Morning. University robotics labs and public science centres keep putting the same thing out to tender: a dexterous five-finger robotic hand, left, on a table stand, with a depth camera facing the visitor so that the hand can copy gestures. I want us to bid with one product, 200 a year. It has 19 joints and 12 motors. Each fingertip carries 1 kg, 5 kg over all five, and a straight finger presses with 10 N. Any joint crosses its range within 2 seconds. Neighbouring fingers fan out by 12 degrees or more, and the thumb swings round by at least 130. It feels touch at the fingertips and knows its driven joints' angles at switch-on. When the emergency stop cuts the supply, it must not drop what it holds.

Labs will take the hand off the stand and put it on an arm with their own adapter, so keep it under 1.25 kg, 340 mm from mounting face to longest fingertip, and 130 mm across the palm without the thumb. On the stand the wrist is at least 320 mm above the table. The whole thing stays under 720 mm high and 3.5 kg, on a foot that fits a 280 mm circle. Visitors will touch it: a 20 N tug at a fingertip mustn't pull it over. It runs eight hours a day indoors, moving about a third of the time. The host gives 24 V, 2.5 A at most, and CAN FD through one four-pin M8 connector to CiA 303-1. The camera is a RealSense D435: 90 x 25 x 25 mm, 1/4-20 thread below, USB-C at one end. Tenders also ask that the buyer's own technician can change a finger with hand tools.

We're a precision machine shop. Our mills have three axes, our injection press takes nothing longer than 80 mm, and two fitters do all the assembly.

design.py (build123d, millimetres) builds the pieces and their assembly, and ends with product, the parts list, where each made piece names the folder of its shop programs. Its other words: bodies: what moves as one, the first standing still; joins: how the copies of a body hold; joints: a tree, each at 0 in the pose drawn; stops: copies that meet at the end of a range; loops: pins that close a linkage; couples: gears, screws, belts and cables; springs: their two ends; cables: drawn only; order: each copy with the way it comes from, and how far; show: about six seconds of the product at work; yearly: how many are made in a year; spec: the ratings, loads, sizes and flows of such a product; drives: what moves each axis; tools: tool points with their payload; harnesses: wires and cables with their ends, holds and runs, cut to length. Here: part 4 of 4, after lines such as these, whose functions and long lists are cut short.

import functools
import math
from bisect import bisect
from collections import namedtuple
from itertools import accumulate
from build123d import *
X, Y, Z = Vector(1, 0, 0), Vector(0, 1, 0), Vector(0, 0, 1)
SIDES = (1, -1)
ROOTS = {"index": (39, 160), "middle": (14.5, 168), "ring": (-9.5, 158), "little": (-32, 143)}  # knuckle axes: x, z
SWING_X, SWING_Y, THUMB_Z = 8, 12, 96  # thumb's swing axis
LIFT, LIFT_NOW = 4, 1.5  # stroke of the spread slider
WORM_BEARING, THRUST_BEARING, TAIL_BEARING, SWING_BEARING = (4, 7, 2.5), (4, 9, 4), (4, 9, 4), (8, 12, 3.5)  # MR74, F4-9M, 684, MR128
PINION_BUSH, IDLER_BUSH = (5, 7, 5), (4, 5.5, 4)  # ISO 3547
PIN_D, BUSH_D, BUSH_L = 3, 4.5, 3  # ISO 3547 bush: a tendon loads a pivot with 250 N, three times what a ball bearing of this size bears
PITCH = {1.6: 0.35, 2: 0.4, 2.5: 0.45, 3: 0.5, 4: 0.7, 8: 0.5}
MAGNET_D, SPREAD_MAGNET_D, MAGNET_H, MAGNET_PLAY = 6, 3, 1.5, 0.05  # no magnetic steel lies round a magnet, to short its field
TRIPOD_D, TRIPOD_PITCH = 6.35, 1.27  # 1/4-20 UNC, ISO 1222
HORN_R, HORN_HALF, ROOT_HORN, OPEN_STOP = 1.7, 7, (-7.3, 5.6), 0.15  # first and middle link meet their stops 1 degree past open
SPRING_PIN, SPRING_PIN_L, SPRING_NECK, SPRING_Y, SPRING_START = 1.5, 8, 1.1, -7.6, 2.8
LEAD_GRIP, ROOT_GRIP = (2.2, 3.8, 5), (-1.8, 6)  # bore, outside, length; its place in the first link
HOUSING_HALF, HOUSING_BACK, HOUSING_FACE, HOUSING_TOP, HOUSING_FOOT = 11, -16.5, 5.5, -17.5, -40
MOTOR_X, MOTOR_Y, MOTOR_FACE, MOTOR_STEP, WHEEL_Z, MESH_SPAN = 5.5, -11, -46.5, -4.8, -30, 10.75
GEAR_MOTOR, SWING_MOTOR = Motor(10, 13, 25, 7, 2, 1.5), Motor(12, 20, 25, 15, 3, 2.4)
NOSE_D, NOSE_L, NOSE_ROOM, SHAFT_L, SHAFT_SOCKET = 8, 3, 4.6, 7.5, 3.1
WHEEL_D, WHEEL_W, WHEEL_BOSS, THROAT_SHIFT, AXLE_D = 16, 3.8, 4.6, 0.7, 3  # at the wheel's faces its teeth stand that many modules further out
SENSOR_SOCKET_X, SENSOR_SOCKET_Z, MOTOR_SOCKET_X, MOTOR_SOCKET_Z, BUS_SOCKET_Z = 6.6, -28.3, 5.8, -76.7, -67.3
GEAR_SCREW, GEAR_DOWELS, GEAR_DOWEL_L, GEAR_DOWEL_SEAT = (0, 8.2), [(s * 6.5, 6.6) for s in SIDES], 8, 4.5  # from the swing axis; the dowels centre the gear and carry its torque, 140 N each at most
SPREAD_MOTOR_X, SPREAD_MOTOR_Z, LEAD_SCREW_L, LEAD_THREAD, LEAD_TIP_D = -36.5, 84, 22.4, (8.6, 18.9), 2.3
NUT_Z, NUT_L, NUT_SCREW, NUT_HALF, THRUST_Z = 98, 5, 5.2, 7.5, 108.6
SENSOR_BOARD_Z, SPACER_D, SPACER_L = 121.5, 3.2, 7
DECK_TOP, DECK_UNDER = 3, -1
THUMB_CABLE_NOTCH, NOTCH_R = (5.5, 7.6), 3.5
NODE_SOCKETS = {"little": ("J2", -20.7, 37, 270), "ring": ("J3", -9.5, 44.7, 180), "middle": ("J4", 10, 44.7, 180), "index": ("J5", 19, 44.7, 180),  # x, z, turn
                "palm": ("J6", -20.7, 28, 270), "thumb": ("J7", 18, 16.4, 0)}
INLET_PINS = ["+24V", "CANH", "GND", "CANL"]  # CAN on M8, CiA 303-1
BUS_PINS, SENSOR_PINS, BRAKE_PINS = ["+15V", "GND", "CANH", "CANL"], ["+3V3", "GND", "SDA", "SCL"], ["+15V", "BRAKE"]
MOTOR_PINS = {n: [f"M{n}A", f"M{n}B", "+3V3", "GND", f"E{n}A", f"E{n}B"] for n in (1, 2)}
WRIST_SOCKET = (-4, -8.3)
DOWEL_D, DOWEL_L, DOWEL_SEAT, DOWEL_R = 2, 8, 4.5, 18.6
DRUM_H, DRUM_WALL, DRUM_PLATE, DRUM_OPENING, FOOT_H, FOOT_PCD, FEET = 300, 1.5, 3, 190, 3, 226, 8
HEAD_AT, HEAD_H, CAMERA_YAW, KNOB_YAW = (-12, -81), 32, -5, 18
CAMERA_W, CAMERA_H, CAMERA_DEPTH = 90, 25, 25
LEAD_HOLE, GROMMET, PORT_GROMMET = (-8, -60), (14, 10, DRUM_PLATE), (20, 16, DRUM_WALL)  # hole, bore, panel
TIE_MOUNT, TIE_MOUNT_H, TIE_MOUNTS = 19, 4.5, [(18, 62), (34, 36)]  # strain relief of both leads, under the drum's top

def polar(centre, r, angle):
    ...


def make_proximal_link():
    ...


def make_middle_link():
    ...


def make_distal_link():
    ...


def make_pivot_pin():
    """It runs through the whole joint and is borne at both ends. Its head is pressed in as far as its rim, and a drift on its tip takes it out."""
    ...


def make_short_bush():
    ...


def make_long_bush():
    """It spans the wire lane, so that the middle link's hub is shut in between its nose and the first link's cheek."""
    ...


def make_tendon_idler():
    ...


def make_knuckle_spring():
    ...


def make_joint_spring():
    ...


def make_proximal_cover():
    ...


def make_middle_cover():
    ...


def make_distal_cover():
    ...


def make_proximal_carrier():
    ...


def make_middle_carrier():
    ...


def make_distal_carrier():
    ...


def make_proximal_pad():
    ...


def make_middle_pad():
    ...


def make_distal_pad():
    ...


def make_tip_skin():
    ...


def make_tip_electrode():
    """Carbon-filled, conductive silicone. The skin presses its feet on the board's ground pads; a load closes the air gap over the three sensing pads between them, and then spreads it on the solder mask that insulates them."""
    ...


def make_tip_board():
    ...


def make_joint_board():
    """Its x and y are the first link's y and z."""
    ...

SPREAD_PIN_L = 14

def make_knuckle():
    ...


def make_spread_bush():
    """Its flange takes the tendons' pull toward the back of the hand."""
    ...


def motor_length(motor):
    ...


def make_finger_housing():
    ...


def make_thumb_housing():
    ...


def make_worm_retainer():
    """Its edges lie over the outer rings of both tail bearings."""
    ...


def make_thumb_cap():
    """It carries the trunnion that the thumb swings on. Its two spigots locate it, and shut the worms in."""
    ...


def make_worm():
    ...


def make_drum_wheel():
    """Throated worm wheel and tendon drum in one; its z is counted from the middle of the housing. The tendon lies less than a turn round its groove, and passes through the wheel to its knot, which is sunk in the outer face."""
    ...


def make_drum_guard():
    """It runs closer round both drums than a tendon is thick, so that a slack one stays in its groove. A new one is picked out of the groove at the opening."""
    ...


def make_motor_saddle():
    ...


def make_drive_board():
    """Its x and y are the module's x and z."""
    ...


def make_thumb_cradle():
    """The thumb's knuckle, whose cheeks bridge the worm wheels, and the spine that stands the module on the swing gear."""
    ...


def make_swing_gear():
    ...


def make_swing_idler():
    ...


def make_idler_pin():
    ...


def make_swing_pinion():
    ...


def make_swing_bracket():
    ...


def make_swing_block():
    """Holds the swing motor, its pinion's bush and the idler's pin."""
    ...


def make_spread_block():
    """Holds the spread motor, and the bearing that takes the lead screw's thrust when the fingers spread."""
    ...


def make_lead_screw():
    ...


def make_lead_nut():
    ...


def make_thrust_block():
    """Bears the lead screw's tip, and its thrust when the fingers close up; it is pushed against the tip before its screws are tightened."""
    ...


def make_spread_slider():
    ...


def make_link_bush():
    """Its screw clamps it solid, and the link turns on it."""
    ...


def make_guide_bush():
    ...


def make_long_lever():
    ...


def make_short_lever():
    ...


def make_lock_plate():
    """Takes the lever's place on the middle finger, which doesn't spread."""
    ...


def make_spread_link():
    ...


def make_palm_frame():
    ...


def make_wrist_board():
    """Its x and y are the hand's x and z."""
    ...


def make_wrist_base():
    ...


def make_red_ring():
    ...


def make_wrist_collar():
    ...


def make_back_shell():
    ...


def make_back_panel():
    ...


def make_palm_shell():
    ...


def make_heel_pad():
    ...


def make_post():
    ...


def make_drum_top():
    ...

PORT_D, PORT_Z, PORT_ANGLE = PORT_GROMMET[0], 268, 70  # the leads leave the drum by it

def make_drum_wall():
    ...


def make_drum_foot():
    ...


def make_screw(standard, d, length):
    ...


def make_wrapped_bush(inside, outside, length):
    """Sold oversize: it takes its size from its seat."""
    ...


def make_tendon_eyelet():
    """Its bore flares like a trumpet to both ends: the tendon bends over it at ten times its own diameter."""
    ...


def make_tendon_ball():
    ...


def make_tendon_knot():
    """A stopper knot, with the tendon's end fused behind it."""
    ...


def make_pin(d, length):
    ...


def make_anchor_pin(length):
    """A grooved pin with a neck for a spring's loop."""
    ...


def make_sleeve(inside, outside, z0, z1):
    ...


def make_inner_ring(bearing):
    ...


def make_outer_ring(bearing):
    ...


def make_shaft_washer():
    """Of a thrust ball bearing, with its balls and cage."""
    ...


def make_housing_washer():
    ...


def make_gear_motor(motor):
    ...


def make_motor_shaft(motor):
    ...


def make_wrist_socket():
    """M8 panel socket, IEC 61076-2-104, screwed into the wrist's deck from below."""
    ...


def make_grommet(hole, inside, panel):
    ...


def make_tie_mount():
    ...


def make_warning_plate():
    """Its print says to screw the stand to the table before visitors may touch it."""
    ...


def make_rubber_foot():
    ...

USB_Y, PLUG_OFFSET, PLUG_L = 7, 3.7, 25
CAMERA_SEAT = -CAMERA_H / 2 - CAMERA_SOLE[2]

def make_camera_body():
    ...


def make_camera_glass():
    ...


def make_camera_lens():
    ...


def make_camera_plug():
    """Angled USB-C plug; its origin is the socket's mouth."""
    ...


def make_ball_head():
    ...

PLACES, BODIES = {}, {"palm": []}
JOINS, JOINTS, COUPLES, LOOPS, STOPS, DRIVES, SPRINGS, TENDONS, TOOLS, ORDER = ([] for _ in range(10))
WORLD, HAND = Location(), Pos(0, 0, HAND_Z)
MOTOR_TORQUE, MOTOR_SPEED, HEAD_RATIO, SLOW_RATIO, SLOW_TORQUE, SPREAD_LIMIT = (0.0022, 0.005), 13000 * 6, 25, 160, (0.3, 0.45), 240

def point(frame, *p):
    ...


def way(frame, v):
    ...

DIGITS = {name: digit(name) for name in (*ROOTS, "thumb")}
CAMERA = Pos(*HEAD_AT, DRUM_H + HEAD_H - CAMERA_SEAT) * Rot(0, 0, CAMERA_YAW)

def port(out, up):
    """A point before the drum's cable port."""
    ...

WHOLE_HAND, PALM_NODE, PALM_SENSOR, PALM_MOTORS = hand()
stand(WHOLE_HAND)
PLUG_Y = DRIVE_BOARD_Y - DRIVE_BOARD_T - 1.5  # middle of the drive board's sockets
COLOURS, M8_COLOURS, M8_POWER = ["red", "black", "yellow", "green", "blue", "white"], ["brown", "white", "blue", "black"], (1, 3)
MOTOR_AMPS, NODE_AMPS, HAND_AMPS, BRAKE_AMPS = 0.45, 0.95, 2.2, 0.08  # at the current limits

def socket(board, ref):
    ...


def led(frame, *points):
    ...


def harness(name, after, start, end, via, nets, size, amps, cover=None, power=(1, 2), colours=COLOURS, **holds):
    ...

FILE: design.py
def motor_tail(motor, y=0):
    piece, number = motor.split("-")
    place, length = PLACES[piece][int(number) - 1], motor_length(GEAR_MOTOR if piece == "Gear motor" else SWING_MOTOR)
    return {"on": motor, "by": "lead", "at": point(place, 0, y, -length), "out": way(place, -Z), "row": way(place, X), "pitch": 1}


def motor_lead(name, after, motor, board, n, via):
    harness(f"{name} motor lead", after, motor_tail(motor), {**socket(board, f"J{n + 1}"), "keyed": "label"}, via, MOTOR_PINS[n], "AWG30 PTFE", MOTOR_AMPS)


def bus_lead(name, board, via, cover="twisted"):
    ref = NODE_SOCKETS[name][0]
    harness(f"{name} bus lead", "Screw M1.6x12-3", socket(board, "J1"), {**socket("Wrist board-1", ref), "keyed": "label"}, via, [f"{BUS_PINS[0]}>NODE{ref[1]}", *BUS_PINS[1:]], "AWG28 silicone", NODE_AMPS, cover)


def sensor_lead(name, after, start, end, via, cover="sleeve", **holds):
    harness(f"{name} lead", after, start, end, via, SENSOR_PINS, "AWG32 silicone", 0.02, cover, **holds)


def wire_digit(name):
    """The sleeved sensor leads lie in the links' lane, and are gripped there. The tip's is threaded before the pins of middle and end joint, clear of their springs, and then gets its plug."""
    d, thumb = DIGITS[name], name == "thumb"
    (node, joint_board, tip_board), (first, second, third) = d.boards, d.frames
    for joint, motor, side in zip(("MCP", "PIP"), d.motors, (-1, 1) if thumb else SIDES):
        motor_lead(f"{name} {joint}", d.last_pin, motor, node, 1 + (side > 0), [26, *led(d.module, (side * MOTOR_X, (MOTOR_Y + PLUG_Y) / 2, MOTOR_FACE - motor_length(GEAR_MOTOR) - 5.5))])
    if thumb:  # over the gear case and down into the knuckle
        over = [60, *led(d.module, (SENSOR_SOCKET_X, -18.5, -17), (SENSOR_SOCKET_X, -13, -15), (4, -5, -16), (0, 5, -16), (0, 10, -19), (0, 11, -26), (0, 15.5, -30))]
    else:  # behind the knuckle, and between the spring's pin and the pivot
        over = [45, *led(d.module, (5.5, -19, -18)), *led(d.root, (0, -11.5, -8), (0, -6.5, -4.5), (0, -3.3, 0))]
    sensor_lead(f"{name} joint", d.last_pin, socket(node, "J4"), socket(joint_board, "J1"), [*over, "lane", 10], lane=d.grips[0])
    sensor_lead(f"{name} tip", d.last_pin, socket(joint_board, "J2"), {**socket(tip_board, "J1"), "fitted_in_place": True},
                [33, *led(second, (0, -1.5, -7.5), (0, 3.6, 0), (0, -0.5, 7.5)), "lane", 37, *led(third, (0, -0.2, -7.5), (0, 2.8, 0), (0, -0.2, 7.5))], lane=d.grips[1])


def wire_palm():
    early, after = "@thumb in its bearings", "Wrist socket-1"
    motor_lead("swing", early, PALM_MOTORS[0], PALM_NODE, 2, [87, *led(HAND, (-18.5, -1.5, 99.5), (-22, -3, 90), (-22, -3, 60), (-22, -3, 42), (-25.5, 0, 35))])
    harness("brake lead", early, motor_tail(PALM_MOTORS[0], 2.5), socket(PALM_NODE, "J5"),
            [42, *led(HAND, (-19, -3, 101.5), (-27, -3, 101.5), (-36, -1, 101.5))], BRAKE_PINS, "AWG30 PTFE", BRAKE_AMPS, "twisted")
    motor_lead("spread", early, PALM_MOTORS[1], PALM_NODE, 1, [23, *led(HAND, (-38, 7.5, 33))])
    sensor_lead("palm sensor", early, socket(PALM_NODE, "J4"), {**socket(PALM_SENSOR, "J1"), "after": after},
                [47, *led(HAND, (-23, 3, 101), (-17, 2, 107), (-15, 7, 113), (-15, 14, 113.5), (-18.5, 18, 118))], cover=None)
    bus_lead("palm", PALM_NODE, [38, *led(HAND, (-34, 2, 39), (-34, -3, 31), (-31, -12, 28))])
    for name, length, points in (("index", 55, [(39, PLUG_Y, 74), (35, -22, 65), (21, -16, 57)]), ("middle", 50, [(14.5, PLUG_Y, 80), (11, -15, 58)]), ("ring", 38, [(-9.5, PLUG_Y, 70)]),
                                 ("little", 40, [(-32, PLUG_Y, 55), (-32, -16, 43)])):
        bus_lead(name, DIGITS[name].boards[0], [length, *led(HAND, *points)])
    x, z = THUMB_CABLE_NOTCH  # the thumb's is sleeved, and twists along the swing axis, in the hollow gear
    bus_lead("thumb", DIGITS["thumb"].boards[0], [85, *led(DIGITS["thumb"].module, (0, PLUG_Y, -82), (0, -16, -91)), *led(HAND, (SWING_X, SWING_Y, 23), (SWING_X, SWING_Y, 13), (x, 6, z), (x, -3, z), (8, -9.5, 6.5), (14, -13.5, 6))], "sleeve")
    inlet = {"on": after, "by": "lead", "at": point(HAND, *WRIST_SOCKET, DECK_TOP + 0.5), "out": [0, 0, 1], "row": [1, 0, 0], "pitch": 1.6}
    harness("inlet", after, inlet, {**socket("Wrist board-1", "J1"), "fitted_in_place": True}, [18], INLET_PINS, "AWG24 PTFE", HAND_AMPS, power=M8_POWER, colours=M8_COLOURS)


def wire_stand():
    """Both leads leave the drum at the back, and hang down to the table on their way to the host."""
    tied = lambda k: {"tie": f"Tie mount-{k + 1}", "at": [*TIE_MOUNTS[k], DRUM_H - DRUM_PLATE - TIE_MOUNT_H - 2.6], "along": [*polar((0, 0), 1, PORT_ANGLE), 0]}
    host = lambda x: {"by": "open", "at": [x, 185, 4], "out": [0, -1, 0]}
    plug = {"on": "Wrist socket-1", "by": "M8 4", "at": point(HAND, *WRIST_SOCKET, DECK_UNDER - 9), "out": [0, 0, -1], "row": [1, 0, 0]}
    cores = [[net, str(pin), str(pin), colour, HAND_AMPS if pin in M8_POWER else 0.05] for pin, (net, colour) in enumerate(zip(INLET_PINS, M8_COLOURS), 1)]  # the screen ends on the plug's shell, and so on the wrist
    HARNESSES.append({"name": "hand's lead", "ends": {"a": plug, "b": host(50)}, "after": "Wrist collar-1", "holds": {"tie": {**tied(0), "after": "Ball head-1"}},
                      "runs": [["a", 100, [*WRIST_SOCKET, DRUM_H - 5], [4, 20, 268], "tie", 385, port(-15, -3), port(15, -5), port(40, -50), [52, 150, 50], "b"]],
                      "cables": [{"kind": "4x0.34 screened cable", "d": 5, "from": "a", "to": "b", "cores": cores}]})
    usb = {"on": "Camera body-1", "drawn": "Camera plug-1", "by": "USB-C", "at": point(CAMERA, -CAMERA_W / 2 - PLUG_OFFSET, USB_Y, -PLUG_L), "out": [0, 0, -1]}
    via = [[*LEAD_HOLE, DRUM_H - 1.5], [12, -40, 280], "tie", 470, port(-10, 4), port(10, 4), [90, 150, 272], [120, 150, 257], [125, 150, 200], [122, 150, 40]]
    HARNESSES.append({"name": "camera's lead", "ends": {"a": usb, "b": host(120)}, "holds": {"top": {"by": "tape", "on": "Drum top-1", "at": [-27, -63, DRUM_H + 2.4], "along": [1, 0.2, 0]}, "tie": tied(1)},
                      "runs": [{"via": ["a", 44, "top", 140, *via, "b"], "cover": "braid"}],
                      "cables": [{"kind": "USB cable", "d": 3.5, "from": "a", "to": "b", "amps": 0.7}]})


HARNESSES = []
for digit_name in DIGITS:
    wire_digit(digit_name)
wire_palm()
wire_stand()


def copies(piece, part):
    return [place * part for place in PLACES[piece]]


if __name__ == "__main__":
    assembly = Compound(children=[
        *copies("Finger housing", make_finger_housing()),  # Finger housing
        *copies("Knuckle", make_knuckle()),  # Knuckle
        *copies("Proximal link", make_proximal_link()),  # Proximal link
        *copies("Middle link", make_middle_link()),  # Middle link
        *copies("Distal link", make_distal_link()),  # Distal link
        *copies("Short bush", make_short_bush()),  # Short bush
        *copies("Long bush", make_long_bush()),  # Long bush
        *copies("Tendon idler", make_tendon_idler()),  # Tendon idler
        *copies("Joint board", make_joint_board()),  # Joint board
        *copies("Tip board", make_tip_board()),  # Tip board
        *copies("Worm", make_worm()),  # Worm
        *copies("Drum wheel", make_drum_wheel()),  # Drum wheel
        *copies("Motor saddle", make_motor_saddle()),  # Motor saddle
        *copies("Drive board", make_drive_board()),  # Drive board
        *copies("Spread bush", make_spread_bush()),  # Spread bush
        *copies("Tendon eyelet", make_tendon_eyelet()),  # Tendon eyelet
        *copies("Pivot pin", make_pivot_pin()),  # Pivot pin
        *copies("Knuckle spring", make_knuckle_spring()),  # Knuckle spring
        *copies("Joint spring", make_joint_spring()),  # Joint spring
        *copies("Proximal cover", make_proximal_cover()),  # Proximal cover
        *copies("Proximal pad", make_proximal_pad()),  # Proximal pad
        *copies("Distal cover", make_distal_cover()),  # Distal cover
        *copies("Distal pad", make_distal_pad()),  # Distal pad
        *copies("Middle cover", make_middle_cover()),  # Middle cover
        *copies("Middle pad", make_middle_pad()),  # Middle pad
        *copies("Tip skin", make_tip_skin()),  # Tip skin
        *copies("Tip electrode", make_tip_electrode()),  # Tip electrode
        *copies("Proximal carrier", make_proximal_carrier()),  # Proximal carrier
        *copies("Middle carrier", make_middle_carrier()),  # Middle carrier
        *copies("Distal carrier", make_distal_carrier()),  # Distal carrier
        *copies("Worm retainer", make_worm_retainer()),  # Worm retainer
        *copies("Drum guard", make_drum_guard()),  # Drum guard
        *copies("Thumb cap", make_thumb_cap()),  # Thumb cap
        *copies("Tendon ball", make_tendon_ball()),  # Tendon ball
        *copies("Thumb housing", make_thumb_housing()),  # Thumb housing
        *copies("Thumb cradle", make_thumb_cradle()),  # Thumb cradle
        *copies("Palm frame", make_palm_frame()),  # Palm frame
        *copies("Swing block", make_swing_block()),  # Swing block
        *copies("Spread block", make_spread_block()),  # Spread block
        *copies("Lead screw", make_lead_screw()),  # Lead screw
        *copies("Swing gear", make_swing_gear()),  # Swing gear
        *copies("Swing bracket", make_swing_bracket()),  # Swing bracket
        *copies("Swing pinion", make_swing_pinion()),  # Swing pinion
        *copies("Swing idler", make_swing_idler()),  # Swing idler
        *copies("Idler pin", make_idler_pin()),  # Idler pin
        *copies("Spread slider", make_spread_slider()),  # Spread slider
        *copies("Guide bush", make_guide_bush()),  # Guide bush
        *copies("Lead nut", make_lead_nut()),  # Lead nut
        *copies("Thrust block", make_thrust_block()),  # Thrust block
        *copies("Long lever", make_long_lever()),  # Long lever
        *copies("Spread link", make_spread_link()),  # Spread link
        *copies("Link bush", make_link_bush()),  # Link bush
        *copies("Lock plate", make_lock_plate()),  # Lock plate
        *copies("Short lever", make_short_lever()),  # Short lever
        *copies("Wrist board", make_wrist_board()),  # Wrist board
        *copies("Wrist base", make_wrist_base()),  # Wrist base
        *copies("Wrist socket", make_wrist_socket()),  # Wrist socket
        *copies("Back shell", make_back_shell()),  # Back shell
        *copies("Back panel", make_back_panel()),  # Back panel
        *copies("Palm shell", make_palm_shell()),  # Palm shell
        *copies("Heel pad", make_heel_pad()),  # Heel pad
        *copies("Red ring", make_red_ring()),  # Red ring
        *copies("Camera body", make_camera_body()),  # Camera body
        *copies("Camera glass", make_camera_glass()),  # Camera glass
        *copies("Camera lens", make_camera_lens()),  # Camera lens
        *copies("Drum foot", make_drum_foot()),  # Drum foot
        *copies("Drum wall", make_drum_wall()),  # Drum wall
        *copies("Drum top", make_drum_top()),  # Drum top
        *copies("Rubber foot", make_rubber_foot()),  # Rubber foot
        *copies("Tie mount", make_tie_mount()),  # Tie mount
        *copies("Warning plate", make_warning_plate()),  # Warning plate
        *copies("Post", make_post()),  # Post
        *copies("Wrist collar", make_wrist_collar()),  # Wrist collar
        *copies("Ball head", make_ball_head()),  # Ball head
        *copies("Camera plug", make_camera_plug()),  # Camera plug
        *copies("Spring anchor pin", make_anchor_pin(SPRING_PIN_L)),  # Spring anchor pin
        *copies("Lead grip", make_sleeve(*LEAD_GRIP[:2], -LEAD_GRIP[2] / 2, LEAD_GRIP[2] / 2)),  # Lead grip
        *copies("Tendon knot", make_tendon_knot()),  # Tendon knot
        *copies("Joint bush", make_wrapped_bush(PIN_D, BUSH_D, BUSH_L)),  # Joint bush
        *copies("Pinion bush", make_wrapped_bush(*PINION_BUSH)),  # Pinion bush
        *copies("Idler bush", make_wrapped_bush(*IDLER_BUSH)),  # Idler bush
        *copies("Wrist dowel", make_pin(DOWEL_D, DOWEL_L)),  # Wrist dowel
        *copies("Gear motor", make_gear_motor(GEAR_MOTOR)),  # Gear motor
        *copies("Gear motor shaft", make_motor_shaft(GEAR_MOTOR)),  # Gear motor shaft
        *copies("Wheel axle", make_pin(AXLE_D, 2 * HOUSING_HALF)),  # Wheel axle
        *copies("Spread pin", make_pin(PIN_D, SPREAD_PIN_L)),  # Spread pin
        *copies("Gear dowel", make_pin(PIN_D, GEAR_DOWEL_L)),  # Gear dowel
        *copies("Knuckle anchor pin", make_anchor_pin(2 * HORN_HALF)),  # Knuckle anchor pin
        *copies("Angle magnet", make_pin(MAGNET_D, MAGNET_H)),  # Angle magnet
        *copies("Spread magnet", make_pin(SPREAD_MAGNET_D, MAGNET_H)),  # Spread magnet
        *copies("Swing motor", make_gear_motor(SWING_MOTOR)),  # Swing motor
        *copies("Swing motor shaft", make_motor_shaft(SWING_MOTOR)),  # Swing motor shaft
        *copies("Board spacer", make_sleeve(1.8, SPACER_D, 0, SPACER_L)),  # Board spacer
        *copies("Insert", make_sleeve(2.5, 3.5, -4, 0)),  # Insert
        *copies("Grommet", make_grommet(*GROMMET)),  # Grommet
        *copies("Port grommet", make_grommet(*PORT_GROMMET)),  # Port grommet
        *copies("Tripod screw", make_screw("ISO4762", TRIPOD_D, 9.5)),  # Tripod screw
        *copies("Worm bearing inner ring", make_inner_ring(WORM_BEARING)),  # Worm bearing inner ring
        *copies("Worm bearing outer ring", make_outer_ring(WORM_BEARING)),  # Worm bearing outer ring
        *copies("Tail bearing inner ring", make_inner_ring(TAIL_BEARING)),  # Tail bearing inner ring
        *copies("Tail bearing outer ring", make_outer_ring(TAIL_BEARING)),  # Tail bearing outer ring
        *copies("Thrust bearing shaft washer", make_shaft_washer()),  # Thrust bearing shaft washer
        *copies("Thrust bearing housing washer", make_housing_washer()),  # Thrust bearing housing washer
        *copies("Swing bearing inner ring", make_inner_ring(SWING_BEARING)),  # Swing bearing inner ring
        *copies("Swing bearing outer ring", make_outer_ring(SWING_BEARING)),  # Swing bearing outer ring
        *copies("Countersunk screw M2x6", make_screw("ISO10642", 2, 6)),  # Countersunk screw M2x6
        *copies("Countersunk screw M2x8", make_screw("ISO10642", 2, 8)),  # Countersunk screw M2x8
        *copies("Countersunk screw M3x8", make_screw("ISO10642", 3, 8)),  # Countersunk screw M3x8
        *copies("Screw M1.6x10", make_screw("ISO7045", 1.6, 10)),  # Screw M1.6x10
        *copies("Screw M1.6x12", make_screw("ISO7045", 1.6, 12)),  # Screw M1.6x12
        *copies("Screw M1.6x3", make_screw("ISO7045", 1.6, 3)),  # Screw M1.6x3
        *copies("Screw M1.6x4", make_screw("ISO7045", 1.6, 4)),  # Screw M1.6x4
        *copies("Screw M2.5x20", make_screw("ISO4762", 2.5, 20)),  # Screw M2.5x20
        *copies("Screw M2.5x8", make_screw("ISO4762", 2.5, 8)),  # Screw M2.5x8
        *copies("Screw M2x4", make_screw("ISO4762", 2, 4)),  # Screw M2x4
        *copies("Screw M2x5", make_screw("ISO4762", 2, 5)),  # Screw M2x5
        *copies("Screw M2x6", make_screw("ISO4762", 2, 6)),  # Screw M2x6
        *copies("Screw M3x10", make_screw("ISO4762", 3, 10)),  # Screw M3x10
        *copies("Screw M4x45", make_screw("ISO4762", 4, 45)),  # Screw M4x45
        *copies("Screw M4x8", make_screw("ISO4762", 4, 8)),  # Screw M4x8
        *copies("Tapping screw 1.4x4", make_screw("TAPPING", 1.4, 4)),  # Tapping screw 1.4x4
        *copies("Tapping screw 1.6x6", make_screw("TAPPING", 1.6, 6)),  # Tapping screw 1.6x6
    ])


def made(material, finish, *names, **more):
    return {name: {"folder": name.lower().replace(" ", "_"), "material": material, "finish": finish, **more} for name in names}


def thread(male, d, pitch, z0, z1):
    return {"male": male, "d": d, "pitch": pitch, "from": [0, 0, z0], "to": [0, 0, z1]}


def bearing_unit(kind, name, grams, parts=("inner ring", "outer ring"), first=0.35):
    return {f"{kind} bearing {part}": {"bought": name, "material": "bearing steel 100Cr6", "finish": "steel", "grams": round(grams * share, 2)} for part, share in zip(parts, (first, 1 - first))}


def wrapped_bush(sizes, grams):
    return {"bought": "wrapped composite bush " + " x ".join(map(str, sizes)), "material": "mild steel strip with sintered bronze and PTFE lining", "finish": "tin-plated steel", "grams": grams}


def motor_unit(piece, motor, ratio, grams, more=""):
    name = f"coreless gear motor {motor.d} mm, 15 V 3 W, planetary gearbox {ratio}:1, encoder{more}"
    return {piece: {"bought": name, "material": "steel", "finish": "steel", "grams": grams, "threads": [thread(True, NOSE_D, PITCH[NOSE_D], 0, NOSE_L)]},
            piece + " shaft": {"bought": name, "material": "steel", "finish": "steel", "grams": round(0.04 * motor.shaft ** 2, 2)}}


def pose(fingers, thumb=(0, 0), **others):
    """Bends of knuckle and middle joint for the four fingers and for the thumb."""
    bends = {**{name: fingers for name in ROOTS}, "thumb": thumb, **others}
    return {f"{name} {joint}": angle for name, pair in bends.items() for joint, angle in zip(("MCP", "PIP"), pair)}


DEPTH_CAMERA = "RealSense D435 depth camera, USB 5 V 3.5 W"
product = {
    "name": "Five-finger tendon-driven dexterous robot hand on its show stand",
    "yearly": 200,
    "pieces": {
        **made("aluminium 6061-T6", "black anodised", "Palm frame", "Finger housing", "Thumb housing", "Thumb cap", "Swing bracket", "Swing block", "Spread block", "Wrist base", "Wrist collar"),
        **made("aluminium 7075-T6", "black anodised", "Knuckle", "Thumb cradle", "Proximal link", "Middle link", "Distal link"),
        **made("aluminium 6061-T6", "#e8321e anodised", "Red ring"),
        **made("aluminium 6061-T6", "white paint", "Post"),
        **made("aluminium 5052-H32", "white paint", "Drum top", "Drum wall", "Drum foot"),
        **made("stainless steel 303", "stainless steel", "Pivot pin", "Idler pin", "Link bush"),  # cold-drawn bar
        **made("stainless steel 303", "stainless steel", "Lead screw", threads=[thread(True, 3, PITCH[3], *LEAD_THREAD)]),
        **made("stainless steel 304", "stainless steel", "Worm retainer"),
        **made("alloy steel 42CrMo4", "blackened steel", "Spread slider", "Long lever", "Short lever", "Lock plate"),  # tempered to 30 HRC as sold: it yields at 750 MPa, and the spread's 240 N cause 480 at most
        **made("aluminium 5052-H32", "black anodised", "Proximal carrier", "Middle carrier", "Distal carrier"),
        **made("spring steel", "steel", "Knuckle spring", "Joint spring"),
        **made("alloy steel 42CrMo4", "steel", "Worm", "Swing pinion", "Swing idler", "Swing gear"),
        **made("phosphor bronze", "bronze", "Drum wheel", "Tendon idler", "Short bush", "Long bush", "Guide bush", "Spread link", "Spread bush", "Thrust block"),
        **made("phosphor bronze", "bronze", "Lead nut", threads=[thread(False, 3, PITCH[3], 0, NUT_L)]),
        **made("PC-ABS", "white plastic", "Proximal cover", "Middle cover", "Distal cover"),
        **made("silicone", "#3a3a3a rubber", "Proximal pad", "Middle pad", "Distal pad", "Heel pad"),
        **made("silicone", "black rubber", "Tip skin", "Tip electrode"),
        **made("PA12", "white paint", "Back shell"),
        **made("PA12", "#484c4e paint", "Back panel", "Palm shell"),
        **made("PA12", "black plastic", "Motor saddle", "Drum guard"),
        **made("FR4", "green plastic", "Drive board", "Joint board", "Tip board", "Wrist board"),
        **motor_unit("Gear motor", GEAR_MOTOR, HEAD_RATIO, 17),
        **motor_unit("Swing motor", SWING_MOTOR, SLOW_RATIO, 34, ", power-off brake 5 mN m, 15 V 1.2 W"),
        **bearing_unit("Worm", "ball bearing MR74ZZ 4x7x2.5", 0.33),
        **bearing_unit("Tail", "ball bearing 684ZZ 4x9x4", 1, first=0.22),
        **bearing_unit("Thrust", "thrust ball bearing F4-9M 4x9x4", 1.2, ("housing washer", "shaft washer")),
        **bearing_unit("Swing", "ball bearing MR128ZZ 8x12x3.5", 1),
        "Countersunk screw M2x6": {"bought": "ISO10642 M2x6"},
        "Countersunk screw M2x8": {"bought": "ISO10642 M2x8"},
        "Countersunk screw M3x8": {"bought": "ISO10642 M3x8"},
        "Screw M1.6x10": {"bought": "ISO7045 M1.6x10"},
        "Screw M1.6x12": {"bought": "ISO7045 M1.6x12"},
        "Screw M1.6x3": {"bought": "ISO7045 M1.6x3", "finish": "blackened steel"},
        "Screw M1.6x4": {"bought": "ISO7045 M1.6x4"},
        "Screw M2.5x20": {"bought": "ISO4762 M2.5x20"},
        "Screw M2.5x8": {"bought": "ISO4762 M2.5x8"},
        "Screw M2x4": {"bought": "ISO4762 M2x4"},
        "Screw M2x5": {"bought": "ISO4762 M2x5"},  # class 12.9: a blocked finger's long lever loads its own with 860 N across
        "Screw M2x6": {"bought": "ISO4762 M2x6"},
        "Screw M3x10": {"bought": "ISO4762 M3x10"},
        "Screw M4x45": {"bought": "ISO4762 M4x45"},
        "Screw M4x8": {"bought": "ISO4762 M4x8", "finish": "blackened steel"},
        "Tapping screw 1.4x4": {"bought": "TAPPING 1.4x4"},
        "Tapping screw 1.6x6": {"bought": "TAPPING 1.6x6"},
        "Joint bush": wrapped_bush((PIN_D, BUSH_D, BUSH_L), 0.2),
        "Pinion bush": wrapped_bush(PINION_BUSH, 0.7),
        "Idler bush": wrapped_bush(IDLER_BUSH, 0.35),
        "Wrist dowel": {"bought": "ISO2338 2x8"},
        "Tendon ball": {"bought": "ball end 2 mm, swaged on a tungsten rope of 0.5 mm", "material": "stainless steel 304", "finish": "stainless steel", "grams": 0.03},
        "Tendon knot": {"bought": "braided UHMWPE cord 0.8 mm, 1100 N, with a stopper knot", "material": "UHMWPE", "finish": "grey cord", "grams": 0.01},
        "Tripod screw": {"bought": "socket screw 1/4-20 UNC x 3/8", "material": "steel", "finish": "blackened steel", "grams": 5, "threads": [thread(True, TRIPOD_D, TRIPOD_PITCH, 0, -9.5)]},
        "Insert": {"bought": "INSERT M2.5x4"},
        "Wheel axle": {"bought": "hardened dowel pin 3 m6 x 22, steel, ISO 8734", "material": "hardened steel", "finish": "steel", "grams": 1.2},
        "Spread pin": {"bought": "hardened dowel pin 3 m6 x 14, steel, ISO 8734", "material": "hardened steel", "finish": "steel", "grams": 0.8},
        "Gear dowel": {"bought": "hardened dowel pin 3 m6 x 8, steel, ISO 8734", "material": "hardened steel", "finish": "steel", "grams": 0.45},
        "Spring anchor pin": {"bought": "necked grooved pin 1.5 x 8", "material": "stainless steel 303", "finish": "stainless steel", "grams": 0.1},
        "Knuckle anchor pin": {"bought": "necked grooved pin 1.5 x 14", "material": "stainless steel 303", "finish": "stainless steel", "grams": 0.2},
        "Tendon eyelet": {"bought": "polished ceramic wire guide 3 x 1.2 x 4.5, flared both ways", "material": "ceramic", "finish": "white plastic", "grams": 0.08},
        "Angle magnet": {"bought": "MAGNET 6x1.5"},  # magnetised across its diameter; in a digit it is bonded with its poles across the way to its chip at half bend
        "Spread magnet": {"bought": "MAGNET 3x1.5"},  # magnetised across its diameter, and bonded with its poles along the link
        "Board spacer": {"bought": "spacer sleeve 3.2 x 1.8 x 7", "material": "brass C360", "finish": "brass", "grams": 0.3},
        "Wrist socket": {"bought": "circular connector M8 A, panel socket with 4 pins and leads, 30 V 4 A", "material": "brass C360", "finish": "nickel", "grams": 4, "threads": [thread(True, 8, PITCH[8], 0, 4.5)]},
        "Grommet": {"bought": "rubber grommet for a 14 mm hole, 3 mm panel", "material": "rubber", "finish": "white rubber", "grams": 1},
        "Port grommet": {"bought": "rubber grommet for a 20 mm hole, 1.5 mm panel", "material": "rubber", "finish": "white rubber", "grams": 1.5},
        "Lead grip": {"bought": "slit silicone cable sleeve 4 x 2 x 5", "material": "silicone", "finish": "black rubber", "grams": 0.05},
        "Tie mount": {"bought": "self-adhesive cable tie mount 19 x 19", "material": "PA6", "finish": "white plastic", "grams": 0.9},
        "Rubber foot": {"bought": "FOOT 20x3"},
        "Warning plate": {"bought": "self-adhesive warning plate 70 x 22 x 0.5, printed", "material": "PVC", "finish": "#f2b600 paint", "grams": 1.1},
        "Ball head": {"bought": "mini ball head 1/4-20, locked by its knob", "material": "aluminium 6061-T6", "finish": "black anodised", "grams": 35,
                      "threads": [thread(False, TRIPOD_D, TRIPOD_PITCH, 0, 7), thread(True, TRIPOD_D, TRIPOD_PITCH, HEAD_H, HEAD_H + 5)]},
        "Camera body": {"bought": DEPTH_CAMERA, "material": "aluminium 6061-T6", "finish": "aluminium", "grams": 67, "threads": [thread(False, TRIPOD_D, TRIPOD_PITCH, CAMERA_SEAT, CAMERA_SEAT + 7)]},
        "Camera glass": {"bought": DEPTH_CAMERA, "material": "acrylic", "finish": "black plastic", "grams": 3},
        "Camera lens": {"bought": DEPTH_CAMERA, "material": "acrylic", "finish": "grey plastic", "grams": 0.05},
        "Camera plug": {"bought": "angled USB-C plug of the camera's lead", "material": "PVC", "finish": "black plastic", "grams": 4},
    },
    "bodies": BODIES,
    "joins": JOINS,
    "joints": JOINTS,
    "stops": STOPS,
    "loops": LOOPS,
    "couples": COUPLES,
    "springs": SPRINGS,
    "drives": DRIVES,
    "tools": TOOLS,
    # Rails. 24 V, 2.2 A at most: from the host's supply by the hand's lead and the M8 connector to the wrist board, behind its 3 A fuse.
    #   15 V, 5 A: the wrist board's converter. Six bus leads carry it, with CAN FD, to the six drive boards: 0.95 A each with both motors at their limit, behind a 1.1 A resettable fuse.
    #     All twelve motors running at rated load draw 2.8 A. In a full grip the ten stand still, their bridges chop, and each winding takes 3 W: 2.3 A. The controllers hold the sum to 3.2 A.
    #   3.3 V, 0.1 A: a step-down converter on each drive board, for its controller, encoders and sensors.
    # Motors: twelve, 0.2 A rated (the swing's 0.27) and limited to 0.45 A; two to a drive board's DRV8847 (1 A a bridge), each with its encoder by its own six-wire lead.
    # Sensors: twelve Hall angle chips on the six joint boards and five capacitive fingertips, on the drive boards' I2C buses, by the joint and tip leads.
    # The lead screw locks itself; the worms are to do so with their finer lead, which the model lacks yet. The palm's drive board switches the swing's brake, and lifts it only while the thumb swings; it also drops at a reset.
    #   The stop button is the host's, and cuts the 24 V: swing and spread then hold, but the bending joints are not sure to before the worm has its finer lead.
    # Heat: a grip is held without current, so the motors work a third of the time and leave about 10 W in the shells. A thermistor on each drive board lowers its motors' current from 60 C.
    # Machine screws and the motors' noses go in with threadlocker.
    "harnesses": HARNESSES,
    "cables": TENDONS,
    "order": ORDER,
    "show": [{"move": {"spread": LIFT - LIFT_NOW, "thumb swing": -30}, "seconds": 0.9},
             {"move": {**pose((5, 5), (33, 15), index=(71, 20)), "spread": 0, "thumb swing": 32}, "seconds": 1.6},
             {"move": pose((5, 5), (10, 5), index=(35, 10), middle=(35, 10)), "seconds": 0.8},
             {"move": {**pose((5, 5), (37, 15), middle=(73, 20)), "thumb swing": 50}, "seconds": 0.9},
             {"move": {**pose((25, 15)), "spread": -LIFT_NOW, "thumb swing": 0}, "seconds": 1.1},
             {"move": pose((75, 60), (15, 45)), "seconds": 1.2},
             {"move": {**pose((0, 0)), "spread": 0}, "seconds": 1.7}],
    "spec": {"grams": 2850,  # the hand's 1000 g, and an estimate of 1850 g for stand, camera and leads
             "volts": 24},
}
